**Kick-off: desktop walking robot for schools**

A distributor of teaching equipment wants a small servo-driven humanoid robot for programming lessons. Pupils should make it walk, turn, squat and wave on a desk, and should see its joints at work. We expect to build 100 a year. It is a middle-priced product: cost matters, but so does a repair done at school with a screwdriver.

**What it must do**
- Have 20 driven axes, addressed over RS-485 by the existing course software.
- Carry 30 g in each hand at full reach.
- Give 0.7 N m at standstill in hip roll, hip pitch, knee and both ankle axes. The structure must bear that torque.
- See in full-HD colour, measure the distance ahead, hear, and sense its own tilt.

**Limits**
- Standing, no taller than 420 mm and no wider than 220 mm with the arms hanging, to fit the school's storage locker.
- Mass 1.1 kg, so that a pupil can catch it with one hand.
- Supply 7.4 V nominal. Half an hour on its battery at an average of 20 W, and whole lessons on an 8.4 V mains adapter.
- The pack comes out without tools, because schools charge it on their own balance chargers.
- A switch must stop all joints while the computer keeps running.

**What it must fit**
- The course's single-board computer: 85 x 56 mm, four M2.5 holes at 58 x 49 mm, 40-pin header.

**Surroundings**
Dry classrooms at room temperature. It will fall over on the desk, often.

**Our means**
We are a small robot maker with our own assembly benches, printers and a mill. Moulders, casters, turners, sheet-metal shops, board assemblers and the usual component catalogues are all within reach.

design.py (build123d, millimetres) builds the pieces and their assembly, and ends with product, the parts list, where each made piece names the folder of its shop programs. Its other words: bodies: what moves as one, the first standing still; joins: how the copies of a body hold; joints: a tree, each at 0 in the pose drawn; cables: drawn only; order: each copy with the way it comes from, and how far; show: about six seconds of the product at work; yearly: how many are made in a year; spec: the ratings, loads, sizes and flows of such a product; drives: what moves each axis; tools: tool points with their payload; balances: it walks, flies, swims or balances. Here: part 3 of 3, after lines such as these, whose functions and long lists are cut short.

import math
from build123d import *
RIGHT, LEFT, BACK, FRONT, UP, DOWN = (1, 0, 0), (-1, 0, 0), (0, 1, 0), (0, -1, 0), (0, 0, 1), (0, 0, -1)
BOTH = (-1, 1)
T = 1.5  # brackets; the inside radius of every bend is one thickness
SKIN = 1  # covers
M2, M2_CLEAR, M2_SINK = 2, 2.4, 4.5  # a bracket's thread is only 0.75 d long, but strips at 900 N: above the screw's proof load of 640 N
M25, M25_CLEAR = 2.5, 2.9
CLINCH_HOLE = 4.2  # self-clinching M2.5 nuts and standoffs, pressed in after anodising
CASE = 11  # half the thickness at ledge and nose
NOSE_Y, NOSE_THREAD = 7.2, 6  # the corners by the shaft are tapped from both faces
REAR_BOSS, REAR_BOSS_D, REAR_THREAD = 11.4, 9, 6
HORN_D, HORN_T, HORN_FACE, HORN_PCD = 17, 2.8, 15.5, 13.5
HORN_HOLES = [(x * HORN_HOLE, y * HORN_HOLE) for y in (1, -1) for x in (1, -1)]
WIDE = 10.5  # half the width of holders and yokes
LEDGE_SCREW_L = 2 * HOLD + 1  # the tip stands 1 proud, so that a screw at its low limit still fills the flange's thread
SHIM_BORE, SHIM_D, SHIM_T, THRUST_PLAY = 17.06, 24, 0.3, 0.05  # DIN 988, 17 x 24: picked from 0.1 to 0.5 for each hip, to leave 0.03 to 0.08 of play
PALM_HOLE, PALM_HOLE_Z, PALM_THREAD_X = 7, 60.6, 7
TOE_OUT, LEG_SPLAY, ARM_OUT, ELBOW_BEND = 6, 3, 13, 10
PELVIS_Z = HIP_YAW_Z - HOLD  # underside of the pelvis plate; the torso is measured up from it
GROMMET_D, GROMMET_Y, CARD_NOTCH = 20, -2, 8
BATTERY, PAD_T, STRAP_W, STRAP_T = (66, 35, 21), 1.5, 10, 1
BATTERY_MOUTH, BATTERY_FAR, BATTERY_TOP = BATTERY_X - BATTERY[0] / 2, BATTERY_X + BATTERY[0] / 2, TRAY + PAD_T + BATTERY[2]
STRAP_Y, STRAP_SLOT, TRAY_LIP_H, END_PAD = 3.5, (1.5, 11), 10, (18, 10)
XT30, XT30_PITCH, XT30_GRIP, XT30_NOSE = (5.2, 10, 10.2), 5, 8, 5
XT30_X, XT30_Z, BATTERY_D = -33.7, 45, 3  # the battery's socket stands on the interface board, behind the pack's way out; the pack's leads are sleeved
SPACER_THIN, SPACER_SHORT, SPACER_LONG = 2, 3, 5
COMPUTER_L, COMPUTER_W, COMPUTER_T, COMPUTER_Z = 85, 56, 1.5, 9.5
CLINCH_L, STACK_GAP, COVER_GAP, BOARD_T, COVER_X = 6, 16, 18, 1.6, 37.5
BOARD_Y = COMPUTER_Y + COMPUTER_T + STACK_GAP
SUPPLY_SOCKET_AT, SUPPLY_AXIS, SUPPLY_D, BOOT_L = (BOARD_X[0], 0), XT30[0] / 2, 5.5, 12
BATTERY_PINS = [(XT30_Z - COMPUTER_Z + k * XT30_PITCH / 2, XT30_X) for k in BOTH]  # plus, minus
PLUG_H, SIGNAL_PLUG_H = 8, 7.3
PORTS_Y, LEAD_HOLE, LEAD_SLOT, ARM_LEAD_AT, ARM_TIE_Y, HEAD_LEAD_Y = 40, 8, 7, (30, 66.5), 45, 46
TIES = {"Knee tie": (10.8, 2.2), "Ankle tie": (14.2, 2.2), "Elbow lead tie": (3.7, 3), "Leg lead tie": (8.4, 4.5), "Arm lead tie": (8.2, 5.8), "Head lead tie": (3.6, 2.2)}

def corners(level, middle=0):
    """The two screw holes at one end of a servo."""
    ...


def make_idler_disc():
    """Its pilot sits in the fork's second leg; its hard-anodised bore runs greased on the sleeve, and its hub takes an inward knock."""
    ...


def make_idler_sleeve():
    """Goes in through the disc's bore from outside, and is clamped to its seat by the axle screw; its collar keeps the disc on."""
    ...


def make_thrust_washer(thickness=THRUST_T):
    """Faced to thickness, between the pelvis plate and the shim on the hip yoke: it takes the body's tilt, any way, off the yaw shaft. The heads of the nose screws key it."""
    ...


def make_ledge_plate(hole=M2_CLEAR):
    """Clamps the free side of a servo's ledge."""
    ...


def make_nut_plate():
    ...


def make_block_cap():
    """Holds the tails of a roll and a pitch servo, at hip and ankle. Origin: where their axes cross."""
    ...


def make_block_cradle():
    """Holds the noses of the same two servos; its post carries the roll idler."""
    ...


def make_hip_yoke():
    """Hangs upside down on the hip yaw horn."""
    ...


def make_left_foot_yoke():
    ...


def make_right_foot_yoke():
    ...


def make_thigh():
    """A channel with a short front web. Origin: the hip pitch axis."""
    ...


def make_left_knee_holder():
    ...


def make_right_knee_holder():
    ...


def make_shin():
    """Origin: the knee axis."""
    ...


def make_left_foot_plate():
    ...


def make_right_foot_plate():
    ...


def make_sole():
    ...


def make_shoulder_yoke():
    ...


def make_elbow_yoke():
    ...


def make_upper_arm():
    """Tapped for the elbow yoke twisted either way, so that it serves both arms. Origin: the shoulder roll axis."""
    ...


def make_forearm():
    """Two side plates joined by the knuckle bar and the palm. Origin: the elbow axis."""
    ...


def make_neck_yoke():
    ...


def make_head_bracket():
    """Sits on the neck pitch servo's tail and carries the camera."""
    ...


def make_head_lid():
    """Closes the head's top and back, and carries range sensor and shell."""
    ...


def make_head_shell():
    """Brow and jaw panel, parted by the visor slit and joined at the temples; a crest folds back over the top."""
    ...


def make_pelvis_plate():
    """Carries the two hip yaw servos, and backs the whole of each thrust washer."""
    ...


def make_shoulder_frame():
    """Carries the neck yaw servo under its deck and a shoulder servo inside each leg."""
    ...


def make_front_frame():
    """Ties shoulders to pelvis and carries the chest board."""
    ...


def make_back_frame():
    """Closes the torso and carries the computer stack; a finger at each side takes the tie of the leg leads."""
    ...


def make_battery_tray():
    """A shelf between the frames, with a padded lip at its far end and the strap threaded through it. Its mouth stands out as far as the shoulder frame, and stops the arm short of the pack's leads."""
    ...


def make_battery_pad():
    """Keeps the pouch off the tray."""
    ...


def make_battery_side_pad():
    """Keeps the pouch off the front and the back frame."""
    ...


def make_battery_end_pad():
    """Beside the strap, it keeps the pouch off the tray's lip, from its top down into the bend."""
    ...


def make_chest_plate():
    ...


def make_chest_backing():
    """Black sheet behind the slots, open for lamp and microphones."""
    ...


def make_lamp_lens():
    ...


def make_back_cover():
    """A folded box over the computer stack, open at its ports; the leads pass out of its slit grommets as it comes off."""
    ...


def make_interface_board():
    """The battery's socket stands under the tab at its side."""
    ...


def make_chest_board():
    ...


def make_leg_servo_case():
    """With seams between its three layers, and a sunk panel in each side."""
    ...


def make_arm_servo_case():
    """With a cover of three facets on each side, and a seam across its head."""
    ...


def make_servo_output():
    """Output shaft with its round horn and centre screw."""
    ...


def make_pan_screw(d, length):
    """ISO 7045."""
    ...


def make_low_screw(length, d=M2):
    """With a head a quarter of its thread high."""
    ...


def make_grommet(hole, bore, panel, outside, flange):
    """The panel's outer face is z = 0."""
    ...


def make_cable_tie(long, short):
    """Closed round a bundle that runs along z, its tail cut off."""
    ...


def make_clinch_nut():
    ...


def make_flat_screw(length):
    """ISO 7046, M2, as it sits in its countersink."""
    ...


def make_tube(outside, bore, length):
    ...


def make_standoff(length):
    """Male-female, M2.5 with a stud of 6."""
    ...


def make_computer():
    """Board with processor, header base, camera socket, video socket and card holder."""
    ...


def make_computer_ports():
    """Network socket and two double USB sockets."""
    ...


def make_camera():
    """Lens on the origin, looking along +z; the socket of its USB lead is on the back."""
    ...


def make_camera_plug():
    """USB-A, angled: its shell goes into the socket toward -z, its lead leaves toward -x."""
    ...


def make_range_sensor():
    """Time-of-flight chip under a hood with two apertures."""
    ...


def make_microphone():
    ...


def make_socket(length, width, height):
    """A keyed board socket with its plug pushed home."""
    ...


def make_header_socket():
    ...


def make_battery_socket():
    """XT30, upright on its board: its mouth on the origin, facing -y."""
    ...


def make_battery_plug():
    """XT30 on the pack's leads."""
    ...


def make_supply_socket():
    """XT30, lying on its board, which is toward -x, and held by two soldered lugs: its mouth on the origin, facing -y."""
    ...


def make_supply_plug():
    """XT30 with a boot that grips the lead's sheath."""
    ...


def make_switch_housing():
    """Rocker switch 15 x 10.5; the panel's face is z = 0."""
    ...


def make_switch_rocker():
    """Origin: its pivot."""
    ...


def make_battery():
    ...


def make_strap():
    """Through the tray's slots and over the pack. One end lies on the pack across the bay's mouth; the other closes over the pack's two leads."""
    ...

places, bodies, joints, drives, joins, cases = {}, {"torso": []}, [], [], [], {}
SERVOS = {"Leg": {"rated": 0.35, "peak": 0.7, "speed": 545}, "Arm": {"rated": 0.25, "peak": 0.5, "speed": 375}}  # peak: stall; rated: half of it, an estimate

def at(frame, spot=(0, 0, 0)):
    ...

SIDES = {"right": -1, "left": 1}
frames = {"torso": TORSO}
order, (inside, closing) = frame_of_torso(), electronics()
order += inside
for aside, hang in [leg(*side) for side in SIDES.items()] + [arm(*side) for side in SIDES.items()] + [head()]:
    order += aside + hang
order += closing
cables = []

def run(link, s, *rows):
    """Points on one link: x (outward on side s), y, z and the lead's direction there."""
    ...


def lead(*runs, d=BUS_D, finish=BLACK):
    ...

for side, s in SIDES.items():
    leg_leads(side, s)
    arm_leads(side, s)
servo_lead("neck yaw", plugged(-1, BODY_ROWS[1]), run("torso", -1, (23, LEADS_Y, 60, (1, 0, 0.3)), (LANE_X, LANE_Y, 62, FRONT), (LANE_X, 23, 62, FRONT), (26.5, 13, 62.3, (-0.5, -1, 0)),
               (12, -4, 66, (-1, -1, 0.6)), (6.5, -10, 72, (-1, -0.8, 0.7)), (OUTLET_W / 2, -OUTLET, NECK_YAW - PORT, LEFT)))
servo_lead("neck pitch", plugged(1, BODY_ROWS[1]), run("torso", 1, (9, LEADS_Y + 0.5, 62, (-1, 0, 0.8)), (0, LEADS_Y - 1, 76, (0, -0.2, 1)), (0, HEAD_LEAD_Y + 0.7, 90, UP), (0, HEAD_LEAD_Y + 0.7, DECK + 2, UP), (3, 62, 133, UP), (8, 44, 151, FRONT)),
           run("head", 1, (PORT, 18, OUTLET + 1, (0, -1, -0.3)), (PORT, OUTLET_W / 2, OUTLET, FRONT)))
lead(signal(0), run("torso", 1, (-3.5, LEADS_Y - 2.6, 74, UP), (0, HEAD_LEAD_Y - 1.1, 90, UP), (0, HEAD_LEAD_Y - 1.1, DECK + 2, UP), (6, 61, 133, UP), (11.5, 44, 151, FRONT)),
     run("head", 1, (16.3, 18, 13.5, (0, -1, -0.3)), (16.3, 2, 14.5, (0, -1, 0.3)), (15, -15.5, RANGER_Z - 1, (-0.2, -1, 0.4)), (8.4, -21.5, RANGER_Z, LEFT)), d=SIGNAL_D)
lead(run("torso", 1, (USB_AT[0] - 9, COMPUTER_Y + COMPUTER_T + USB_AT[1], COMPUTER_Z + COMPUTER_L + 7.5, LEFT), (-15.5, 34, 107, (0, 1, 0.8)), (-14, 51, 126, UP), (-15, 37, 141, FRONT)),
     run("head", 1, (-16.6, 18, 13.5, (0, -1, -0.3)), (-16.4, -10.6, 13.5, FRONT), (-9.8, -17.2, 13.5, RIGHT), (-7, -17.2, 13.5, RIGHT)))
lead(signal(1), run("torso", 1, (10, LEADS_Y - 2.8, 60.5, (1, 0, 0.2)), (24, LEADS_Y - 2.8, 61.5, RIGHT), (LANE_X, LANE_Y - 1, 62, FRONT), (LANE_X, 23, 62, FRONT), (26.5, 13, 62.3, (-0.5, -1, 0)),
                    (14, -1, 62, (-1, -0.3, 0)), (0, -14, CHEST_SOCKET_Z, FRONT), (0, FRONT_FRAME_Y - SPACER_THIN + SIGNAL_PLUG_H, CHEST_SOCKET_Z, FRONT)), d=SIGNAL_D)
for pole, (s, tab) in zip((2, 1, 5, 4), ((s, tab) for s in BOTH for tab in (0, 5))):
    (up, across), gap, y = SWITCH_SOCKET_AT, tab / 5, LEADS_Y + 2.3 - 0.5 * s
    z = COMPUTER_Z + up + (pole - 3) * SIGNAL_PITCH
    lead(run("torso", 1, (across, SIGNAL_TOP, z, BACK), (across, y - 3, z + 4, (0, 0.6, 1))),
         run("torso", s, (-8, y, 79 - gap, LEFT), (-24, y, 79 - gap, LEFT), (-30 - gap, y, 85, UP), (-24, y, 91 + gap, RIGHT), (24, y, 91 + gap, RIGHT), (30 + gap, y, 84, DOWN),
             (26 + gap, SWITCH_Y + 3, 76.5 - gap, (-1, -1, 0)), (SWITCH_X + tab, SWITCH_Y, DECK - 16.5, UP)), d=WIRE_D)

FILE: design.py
# Battery: the sleeved leads run from the plug along the pack's end, under the strap, and bow into it above the tray, inside the arm's stops
for (up, _), drop, colour in zip(BATTERY_PINS, (4, 0.5), ("#c8303c rubber", "#c4c8cc rubber")):
    z = COMPUTER_Z + up
    lead(run("torso", 1, (XT30_X, BOARD_Y - XT30[1] - XT30_GRIP, z, FRONT), (XT30_X, STRAP_Y - STRAP_W / 2, z, FRONT), (-36.3, -11.5, z - drop, (0, -1, -0.1)), (BATTERY_MOUTH, -18, z - drop, (1, -0.35, 0))), d=BATTERY_D, finish=colour)
# The adapter's lead hangs behind the pelvis and trails on the floor
lead(run("torso", 1, (0, BOARD_Y + BOARD_T + SUPPLY_AXIS, COMPUTER_Z + SUPPLY_SOCKET_AT[0] - XT30_GRIP - BOOT_L, DOWN), (-1.5, 60, -42, (0, 1, -0.6)), (1, 100, -62, (0.1, 1, -0.6)), (16, 155, -103, (0.3, 1, -1.2)),
         (24, 180, -175, (0, 0.3, -1)), (26, 220, SUPPLY_D / 2 - PELVIS_Z, BACK)), d=SUPPLY_D, finish="#6c7478 plastic")


def stance(side, crouch=0, sway=0, tilt=0, turn=0, reach=0, swing=0, lift=0, elbow=0):
    """One side's joints with the sole level: crouch bends the leg, reach sets it forward, sway outward; tilt leans the torso to this side."""
    skew = math.tan(math.radians(TOE_OUT))  # the toes stand out, so each roll takes a little pitch
    angles = {"hip yaw": turn, "hip roll": sway + tilt, "hip pitch": crouch + reach + skew * (sway + tilt), "knee": 2 * crouch,
              "ankle pitch": crouch - reach - skew * sway, "ankle roll": sway, "shoulder pitch": swing, "shoulder roll": lift, "elbow": elbow}
    return {f"{side} {joint}": round(angle, 1) for joint, angle in angles.items()}


def pose(seconds, right, left, look=0, nod=0):
    return {"move": {**stance("right", **right), **stance("left", **left), "neck yaw": look, "neck pitch": nod}, "seconds": seconds}


# Torso and arm lean out over the standing leg, which keeps its hip roll servo under its rated torque.
LEAN, TILT, STEP_TILT = 11, 6, 9
REST, READY = {}, {"crouch": 9}
OVER, FREE = {"sway": -LEAN, "tilt": TILT, "crouch": 16, "lift": 80}, {"sway": LEAN, "tilt": -TILT}
STAND = {**OVER, "tilt": STEP_TILT, "crouch": 12, "elbow": 40}
STRIDE = {**FREE, "tilt": -STEP_TILT, "crouch": 32, "reach": 8, "turn": 10, "swing": -30, "elbow": 30}
WAVE_OUT, WAVE_IN = {**READY, "swing": 130, "lift": 25, "elbow": 60}, {**READY, "swing": 130, "elbow": 10}
show = [
    {"light": True, "seconds": 0.1}, pose(0.4, READY, READY),
    pose(1, FREE, OVER), pose(0.7, STRIDE, STAND, look=-40, nod=12), pose(0.7, FREE, OVER),
    pose(1.5, OVER, FREE), pose(0.7, STAND, STRIDE, look=40, nod=12), pose(0.7, OVER, FREE),
    pose(1, WAVE_OUT, READY, look=-55, nod=-18), pose(0.3, WAVE_IN, READY), pose(0.3, WAVE_OUT, READY), pose(0.7, REST, REST)]


def copies(piece, shape):
    return [place * shape for place in places[piece]]


if __name__ == "__main__":
    output = make_servo_output()
    assembly = Compound(children=[
        *copies("Shoulder frame", make_shoulder_frame()),  # Shoulder frame
        *copies("Pelvis plate", make_pelvis_plate()),  # Pelvis plate
        *copies("Front frame", make_front_frame()),  # Front frame
        *copies("Back frame", make_back_frame()),  # Back frame
        *copies("Battery tray", make_battery_tray()),  # Battery tray
        *copies("Battery pad", make_battery_pad()),  # Battery pad
        *copies("Battery side pad", make_battery_side_pad()),  # Battery side pad
        *copies("Battery end pad", make_battery_end_pad()),  # Battery end pad
        *copies("Chest plate", make_chest_plate()),  # Chest plate
        *copies("Chest backing", make_chest_backing()),  # Chest backing
        *copies("Lamp lens", make_lamp_lens()),  # Lamp lens
        *copies("Back cover", make_back_cover()),  # Back cover
        *copies("Neck yoke", make_neck_yoke()),  # Neck yoke
        *copies("Head bracket", make_head_bracket()),  # Head bracket
        *copies("Head lid", make_head_lid()),  # Head lid
        *copies("Head shell", make_head_shell()),  # Head shell
        *copies("Shoulder yoke", make_shoulder_yoke()),  # Shoulder yoke
        *copies("Upper arm", make_upper_arm()),  # Upper arm
        *copies("Elbow yoke", make_elbow_yoke()),  # Elbow yoke
        *copies("Forearm", make_forearm()),  # Forearm
        *copies("Hip yoke", make_hip_yoke()),  # Hip yoke
        *copies("Left foot yoke", make_left_foot_yoke()),  # Left foot yoke
        *copies("Right foot yoke", make_right_foot_yoke()),  # Right foot yoke
        *copies("Block cap", make_block_cap()),  # Block cap
        *copies("Block cradle", make_block_cradle()),  # Block cradle
        *copies("Thigh", make_thigh()),  # Thigh
        *copies("Left knee holder", make_left_knee_holder()),  # Left knee holder
        *copies("Right knee holder", make_right_knee_holder()),  # Right knee holder
        *copies("Shin", make_shin()),  # Shin
        *copies("Left foot plate", make_left_foot_plate()),  # Left foot plate
        *copies("Right foot plate", make_right_foot_plate()),  # Right foot plate
        *copies("Sole", make_sole()),  # Sole
        *copies("Ledge plate", make_ledge_plate()),  # Ledge plate
        *copies("Nut plate", make_nut_plate()),  # Nut plate
        *copies("Idler disc", make_idler_disc()),  # Idler disc
        *copies("Idler sleeve", make_idler_sleeve()),  # Idler sleeve
        *copies("Thrust washer", make_thrust_washer()),  # Thrust washer
        *copies("Shim", make_tube(SHIM_D, SHIM_BORE, SHIM_T)),  # Shim
        *copies("Interface board", make_interface_board()),  # Interface board
        *copies("Chest board", make_chest_board()),  # Chest board
        *copies("Computer", make_computer()),  # Computer
        *copies("Computer ports", make_computer_ports()),  # Computer ports
        *copies("Camera", make_camera()),  # Camera
        *copies("Camera plug", make_camera_plug()),  # Camera plug
        *copies("Range sensor", make_range_sensor()),  # Range sensor
        *copies("Microphone", make_microphone()),  # Microphone
        *copies("Battery", make_battery()),  # Battery
        *copies("Strap", make_strap()),  # Strap
        *copies("Pelvis grommet", make_grommet(GROMMET_D, 15, T, 25, 2)),  # Pelvis grommet
        *copies("Cover grommet", make_grommet(LEAD_HOLE, 5, SKIN, 12, 1.8)),  # Cover grommet
        *copies("Knee tie", make_cable_tie(*TIES["Knee tie"])),  # Knee tie
        *copies("Ankle tie", make_cable_tie(*TIES["Ankle tie"])),  # Ankle tie
        *copies("Elbow lead tie", make_cable_tie(*TIES["Elbow lead tie"])),  # Elbow lead tie
        *copies("Leg lead tie", make_cable_tie(*TIES["Leg lead tie"])),  # Leg lead tie
        *copies("Arm lead tie", make_cable_tie(*TIES["Arm lead tie"])),  # Arm lead tie
        *copies("Head lead tie", make_cable_tie(*TIES["Head lead tie"])),  # Head lead tie
        *copies("Header socket", make_header_socket()),  # Header socket
        *copies("Battery socket", make_battery_socket()),  # Battery socket
        *copies("Battery plug", make_battery_plug()),  # Battery plug
        *copies("Supply socket", make_supply_socket()),  # Supply socket
        *copies("Supply plug", make_supply_plug()),  # Supply plug
        *copies("Switch housing", make_switch_housing()),  # Switch housing
        *copies("Switch rocker", make_switch_rocker()),  # Switch rocker
        *copies("Leg servo case", make_leg_servo_case()),  # Leg servo case
        *copies("Leg servo output", output),  # Leg servo output
        *copies("Arm servo case", make_arm_servo_case()),  # Arm servo case
        *copies("Arm servo output", output),  # Arm servo output
        *copies("Bus socket", make_socket(4.5, 9.9, PLUG_H)),  # Bus socket
        *copies("Signal socket", make_socket(8.2, 4.2, SIGNAL_PLUG_H)),  # Signal socket
        *copies("Switch socket", make_socket(9.5, 4.2, SIGNAL_PLUG_H)),  # Switch socket
        *copies("Thin spacer", make_tube(4, 2.2, SPACER_THIN)),  # Thin spacer
        *copies("Short spacer", make_tube(4, 2.2, SPACER_SHORT)),  # Short spacer

        *copies("Long spacer", make_tube(4, 2.2, SPACER_LONG)),  # Long spacer
        *copies("Clinch standoff", make_tube(CLINCH_HOLE, M25, CLINCH_L)),  # Clinch standoff
        *copies("Clinch nut", make_clinch_nut()),  # Clinch nut
        *copies("Stack standoff", make_standoff(STACK_GAP)),  # Stack standoff
        *copies("Cover standoff", make_standoff(COVER_GAP)),  # Cover standoff
        *copies("Ledge screw", make_pan_screw(M2, LEDGE_SCREW_L)),  # Ledge screw
        *copies("Flat screw M2x4", make_flat_screw(4)),  # Flat screw M2x4
        *copies("Flat screw M2x3", make_flat_screw(3)),  # Flat screw M2x3
        *copies("Low screw", make_low_screw(3)),  # Low screw
        *copies("Camera screw", make_low_screw(8)),  # Camera screw
        *copies("Screw M2x3", make_pan_screw(M2, 3)),  # Screw M2x3
        *copies("Screw M2x5", make_pan_screw(M2, 5)),  # Screw M2x5
        *copies("Screw M2x6", make_pan_screw(M2, 6)),  # Screw M2x6
        *copies("Axle screw", make_low_screw(12, M25)),  # Axle screw
        *copies("Short axle screw", make_low_screw(10, M25)),  # Short axle screw
        *copies("Cover screw", make_pan_screw(M25, 6)),  # Cover screw
    ])


def sheet(name, finish="aluminium"):
    return {"folder": name.lower().replace(" ", "_"), "material": "aluminium 5052-H32", "finish": finish}


def tapped(d, start, end):
    return {"male": False, "d": d, "pitch": {M2: 0.4, M25: 0.45}[d], "from": start, "to": end}


def servo_pieces(kind, name, grams):
    case = [tapped(M25, [0, 0, -REAR_BOSS], [0, 0, REAR_THREAD - REAR_BOSS]), *[tapped(M2, [x, y, s * CASE], [x, y, s * (CASE - NOSE_THREAD)]) for s in BOTH for x, y in corners(NOSE_Y)]]
    horn = [tapped(M2, [x, y, HORN_FACE], [x, y, HORN_FACE - HORN_T]) for x, y in HORN_HOLES]
    return {f"{kind} servo case": {"bought": name, "material": "pa6, glass-filled", "finish": "#3c3c42 plastic", "grams": grams - 2, "threads": case},
            f"{kind} servo output": {"bought": name, "material": "aluminium", "finish": "#222226 paint", "grams": 2, "threads": horn}}


def standoff(length, grams):
    return {"bought": f"male-female hexagon standoff M2.5 x {length} + 6, 5 across flats, aluminium", "material": "aluminium", "finish": "aluminium", "grams": grams,
            "threads": [tapped(M25, [0, 0, length], [0, 0, length - 7]), {**tapped(M25, [0, 0, 0], [0, 0, -6]), "male": True}]}


def unit(name, material, finish, grams):
    return {"bought": name, "material": material, "finish": finish, "grams": grams}


def low_screw(length, grams, d=M2, finish="zinc steel"):
    return {**unit(f"ultra low head machine screw, cross recess, M{d} x {length}", "steel", finish, grams), "threads": [{**tapped(d, [0, 0, 0], [0, 0, -length]), "male": True}]}


def flat_screw(length, grams):
    return {**unit(f"countersunk machine screw, cross recess, JIS B 1111, M2 x {length}", "steel", "zinc steel", grams), "threads": [{**tapped(M2, [0, 0, (M2 - M2_SINK) / 2], [0, 0, -length]), "male": True}]}


COMPUTER_NAME = "single-board computer 85 x 56, quad core, wireless, 5 V 2.5 A"
SWITCH_NAME = "miniature snap-in rocker switch, 1 pole, 3 A"
product = {
    "name": "Desktop biped humanoid, 20 axes",
    "yearly": 100,
    "pieces": {
        **{name: sheet(name) for name in (
            "Shoulder frame", "Pelvis plate", "Front frame", "Back frame", "Battery tray", "Chest plate", "Back cover", "Ledge plate", "Nut plate",
            "Neck yoke", "Head bracket", "Head lid", "Head shell", "Shoulder yoke", "Upper arm", "Elbow yoke", "Forearm",
            "Hip yoke", "Left foot yoke", "Right foot yoke", "Block cap", "Block cradle", "Thigh",
            "Left knee holder", "Right knee holder", "Shin", "Left foot plate", "Right foot plate")},
        "Sole": {"folder": "sole", "material": "rubber NR", "finish": "#4a4c54 rubber"},
        "Battery pad": {"folder": "battery_pad", "material": "foam", "finish": "black foam"},
        "Battery side pad": {"folder": "battery_side_pad", "material": "foam", "finish": "black foam"},
        "Battery end pad": {"folder": "battery_end_pad", "material": "foam", "finish": "black foam"},
        "Chest backing": {"folder": "chest_backing", "material": "PET", "finish": "#26282e plastic"},
        "Lamp lens": {"folder": "lamp_lens", "material": "acrylic", "finish": "#20c8d8 plastic"},
        "Idler disc": {"folder": "idler_disc", "material": "aluminium 6061-T6", "finish": "black anodised aluminium"},
        "Idler sleeve": {"folder": "idler_sleeve", "material": "free-cutting steel 11SMnPb30", "finish": "blackened steel"},
        "Thrust washer": {"folder": "thrust_washer", "material": "acetal (POM)", "finish": "black plastic"},
        "Shim": unit(f"shim ring 17 x {SHIM_D} x {SHIM_T}, steel, DIN 988", "steel", "blackened steel", 0.53),
        "Interface board": {"folder": "interface_board", "material": "FR4", "finish": "green"},
        "Chest board": {"folder": "chest_board", "material": "FR4", "finish": "green"},
        **servo_pieces("Leg", "RS-485 bus servo 36 x 20 x 25, 7.4 V 1.4 A, 0.7 N m, 90 rpm, turns 300 deg, ball bearings, with round horn and a fixed lead of 500 mm, 4 x AWG 26, open end", 28),
        **servo_pieces("Arm", "RS-485 bus servo 36 x 20 x 25, 7.4 V 0.7 A, 0.5 N m, 62 rpm, turns 300 deg, ball bearings, with round horn and a fixed lead of 300 mm, 4 x AWG 26, open end", 21),
        "Computer": unit(COMPUTER_NAME, "glass epoxy board", "green", 27),
        "Computer ports": unit(COMPUTER_NAME, "steel", "nickel", 18),
        "Camera": unit("USB camera module 25 x 24, colour, 1920 x 1080, 5 V", "glass epoxy board", "black plastic", 3),
        "Camera plug": unit("USB plug, USB-A, angled, moulded on the camera's 2.2 mm lead", "pvc", "black plastic", 3),
        "Range sensor": unit("laser time-of-flight range sensor module 17 x 10, I2C, 3.3 V", "glass epoxy board", "black plastic", 1),
        "Microphone": unit("electret microphone for surface mounting, 4 dia, 2 V", "aluminium", "dark grey paint", 0.05),
        "Battery": unit("lithium polymer battery pack 2S, 7.4 V 1800 mAh 20C, with protection board 30 A, thermistor, balance socket and sleeved leads", "foil pouch", "#30343c plastic", 92),
        "Strap": unit("hook-and-loop strap 10 x 250", "fabric", "black", 1.9),
        "Pelvis grommet": unit("rubber grommet for a 20 mm hole, 20 x 15, 1.5 mm panel", "rubber", "black rubber", 1.9),
        "Cover grommet": unit("rubber grommet for an 8 mm hole, 8 x 5, 1 mm panel, slit", "rubber", "black rubber", 0.48),
        **{name: unit("nylon cable tie, 2.5 wide, 100 long, black", "pa66", "black plastic", 0.15) for name in TIES},  # weighed with its tail cut off
        "Bus socket": unit("board socket with keyed plug and its four crimp contacts, PH series, 4 poles, 2.0 pitch, 2 A", "pa66", "white plastic", 0.35),
        "Signal socket": unit("board socket with keyed plug, GH series, 4 poles, 1.25 pitch, 1 A", "pa66", "white plastic", 0.2),
        "Switch socket": unit("board socket with keyed plug, GH series, 5 poles, 1.25 pitch, 1 A", "pa66", "white plastic", 0.25),
        "Header socket": unit("stacking socket for the computer's header, 40 poles, 2.54 pitch, 13.5 high", "pbt", "black plastic", 4.5),
        "Battery socket": unit("board socket XT30UPB, upright, keyed, 2 poles, 15 A steady, 30 A peak", "pa66", "yellow plastic", 1),
        "Battery plug": unit("cable plug XT30, keyed, 2 poles, 15 A steady, 30 A peak", "pa66", "yellow plastic", 1),
        "Supply socket": unit("board socket XT30PW, lying, keyed, 2 poles, 15 A steady, 30 A peak", "pa66", "black plastic", 1.5),
        "Supply plug": unit("cable plug XT30 with boot, 15 A steady, 30 A peak, on the 2 x 1.5 mm2 lead of the 8.4 V 30 A mains adapter", "pa66", "#6c7478 plastic", 2),
        "Switch housing": unit(SWITCH_NAME, "pa66", "black plastic", 1.4),
        "Switch rocker": unit(SWITCH_NAME, "pa66", "black plastic", 0.5),
        "Thin spacer": unit("round spacer M2 x 2, bore 2.2, outside 4, nylon", "nylon", "black plastic", 0.02),
        "Short spacer": unit("round spacer M2 x 3, bore 2.2, outside 4, nylon", "nylon", "black plastic", 0.03),
        "Long spacer": unit("round spacer M2 x 5, bore 2.2, outside 4, nylon", "nylon", "black plastic", 0.05),
        "Stack standoff": standoff(STACK_GAP, 0.9),
        "Cover standoff": standoff(COVER_GAP, 1),
        "Clinch standoff": {"bought": f"STANDOFF M2.5x{CLINCH_L}"},
        "Clinch nut": {"bought": "CLINCH M2.5"},
        "Ledge screw": {**unit(f"pan head machine screw, cross recess, JIS B 1111, M2 x {LEDGE_SCREW_L:.0f}", "steel", "zinc steel", 0.62),
                        "threads": [{**tapped(M2, [0, 0, 0], [0, 0, -LEDGE_SCREW_L]), "male": True}]},
        "Low screw": low_screw(3, 0.1),
        "Camera screw": low_screw(8, 0.2),
        **{f"Flat screw M2x{length}": flat_screw(length, grams) for length, grams in ((3, 0.09), (4, 0.11))},
        **{f"Screw M2x{length}": {"bought": f"ISO7045 M2x{length}"} for length in (3, 5, 6)},
        "Axle screw": low_screw(12, 0.46, M25, "blackened steel"),  # its low head stays inside the head shell at the neck
        "Short axle screw": low_screw(10, 0.4, M25, "blackened steel"),
        "Cover screw": {"bought": "ISO7045 M2.5x6"},
    },
    "bodies": bodies,
    "joins": joins,
    "joints": joints,
    "drives": drives,
    "tools": [{"on": f"Forearm-{k}", "at": at(frames[f"{side} forearm"], (0, -WIDE, -PALM_HOLE_Z)), "payload_kg": 0.03} for k, side in enumerate(SIDES, 1)],
    "balances": True,
    "cables": cables,
    "order": order,
    "show": show,
    "spec": {"grams": 1100, "volts": 7.4, "watts": 20, "run_hours": 0.5,
             "loads": [{"joint": f"left {joint}", "newton_metres": SERVOS["Leg"]["peak"]} for joint in ("hip roll", "hip pitch", "knee", "ankle pitch", "ankle roll")]},
}
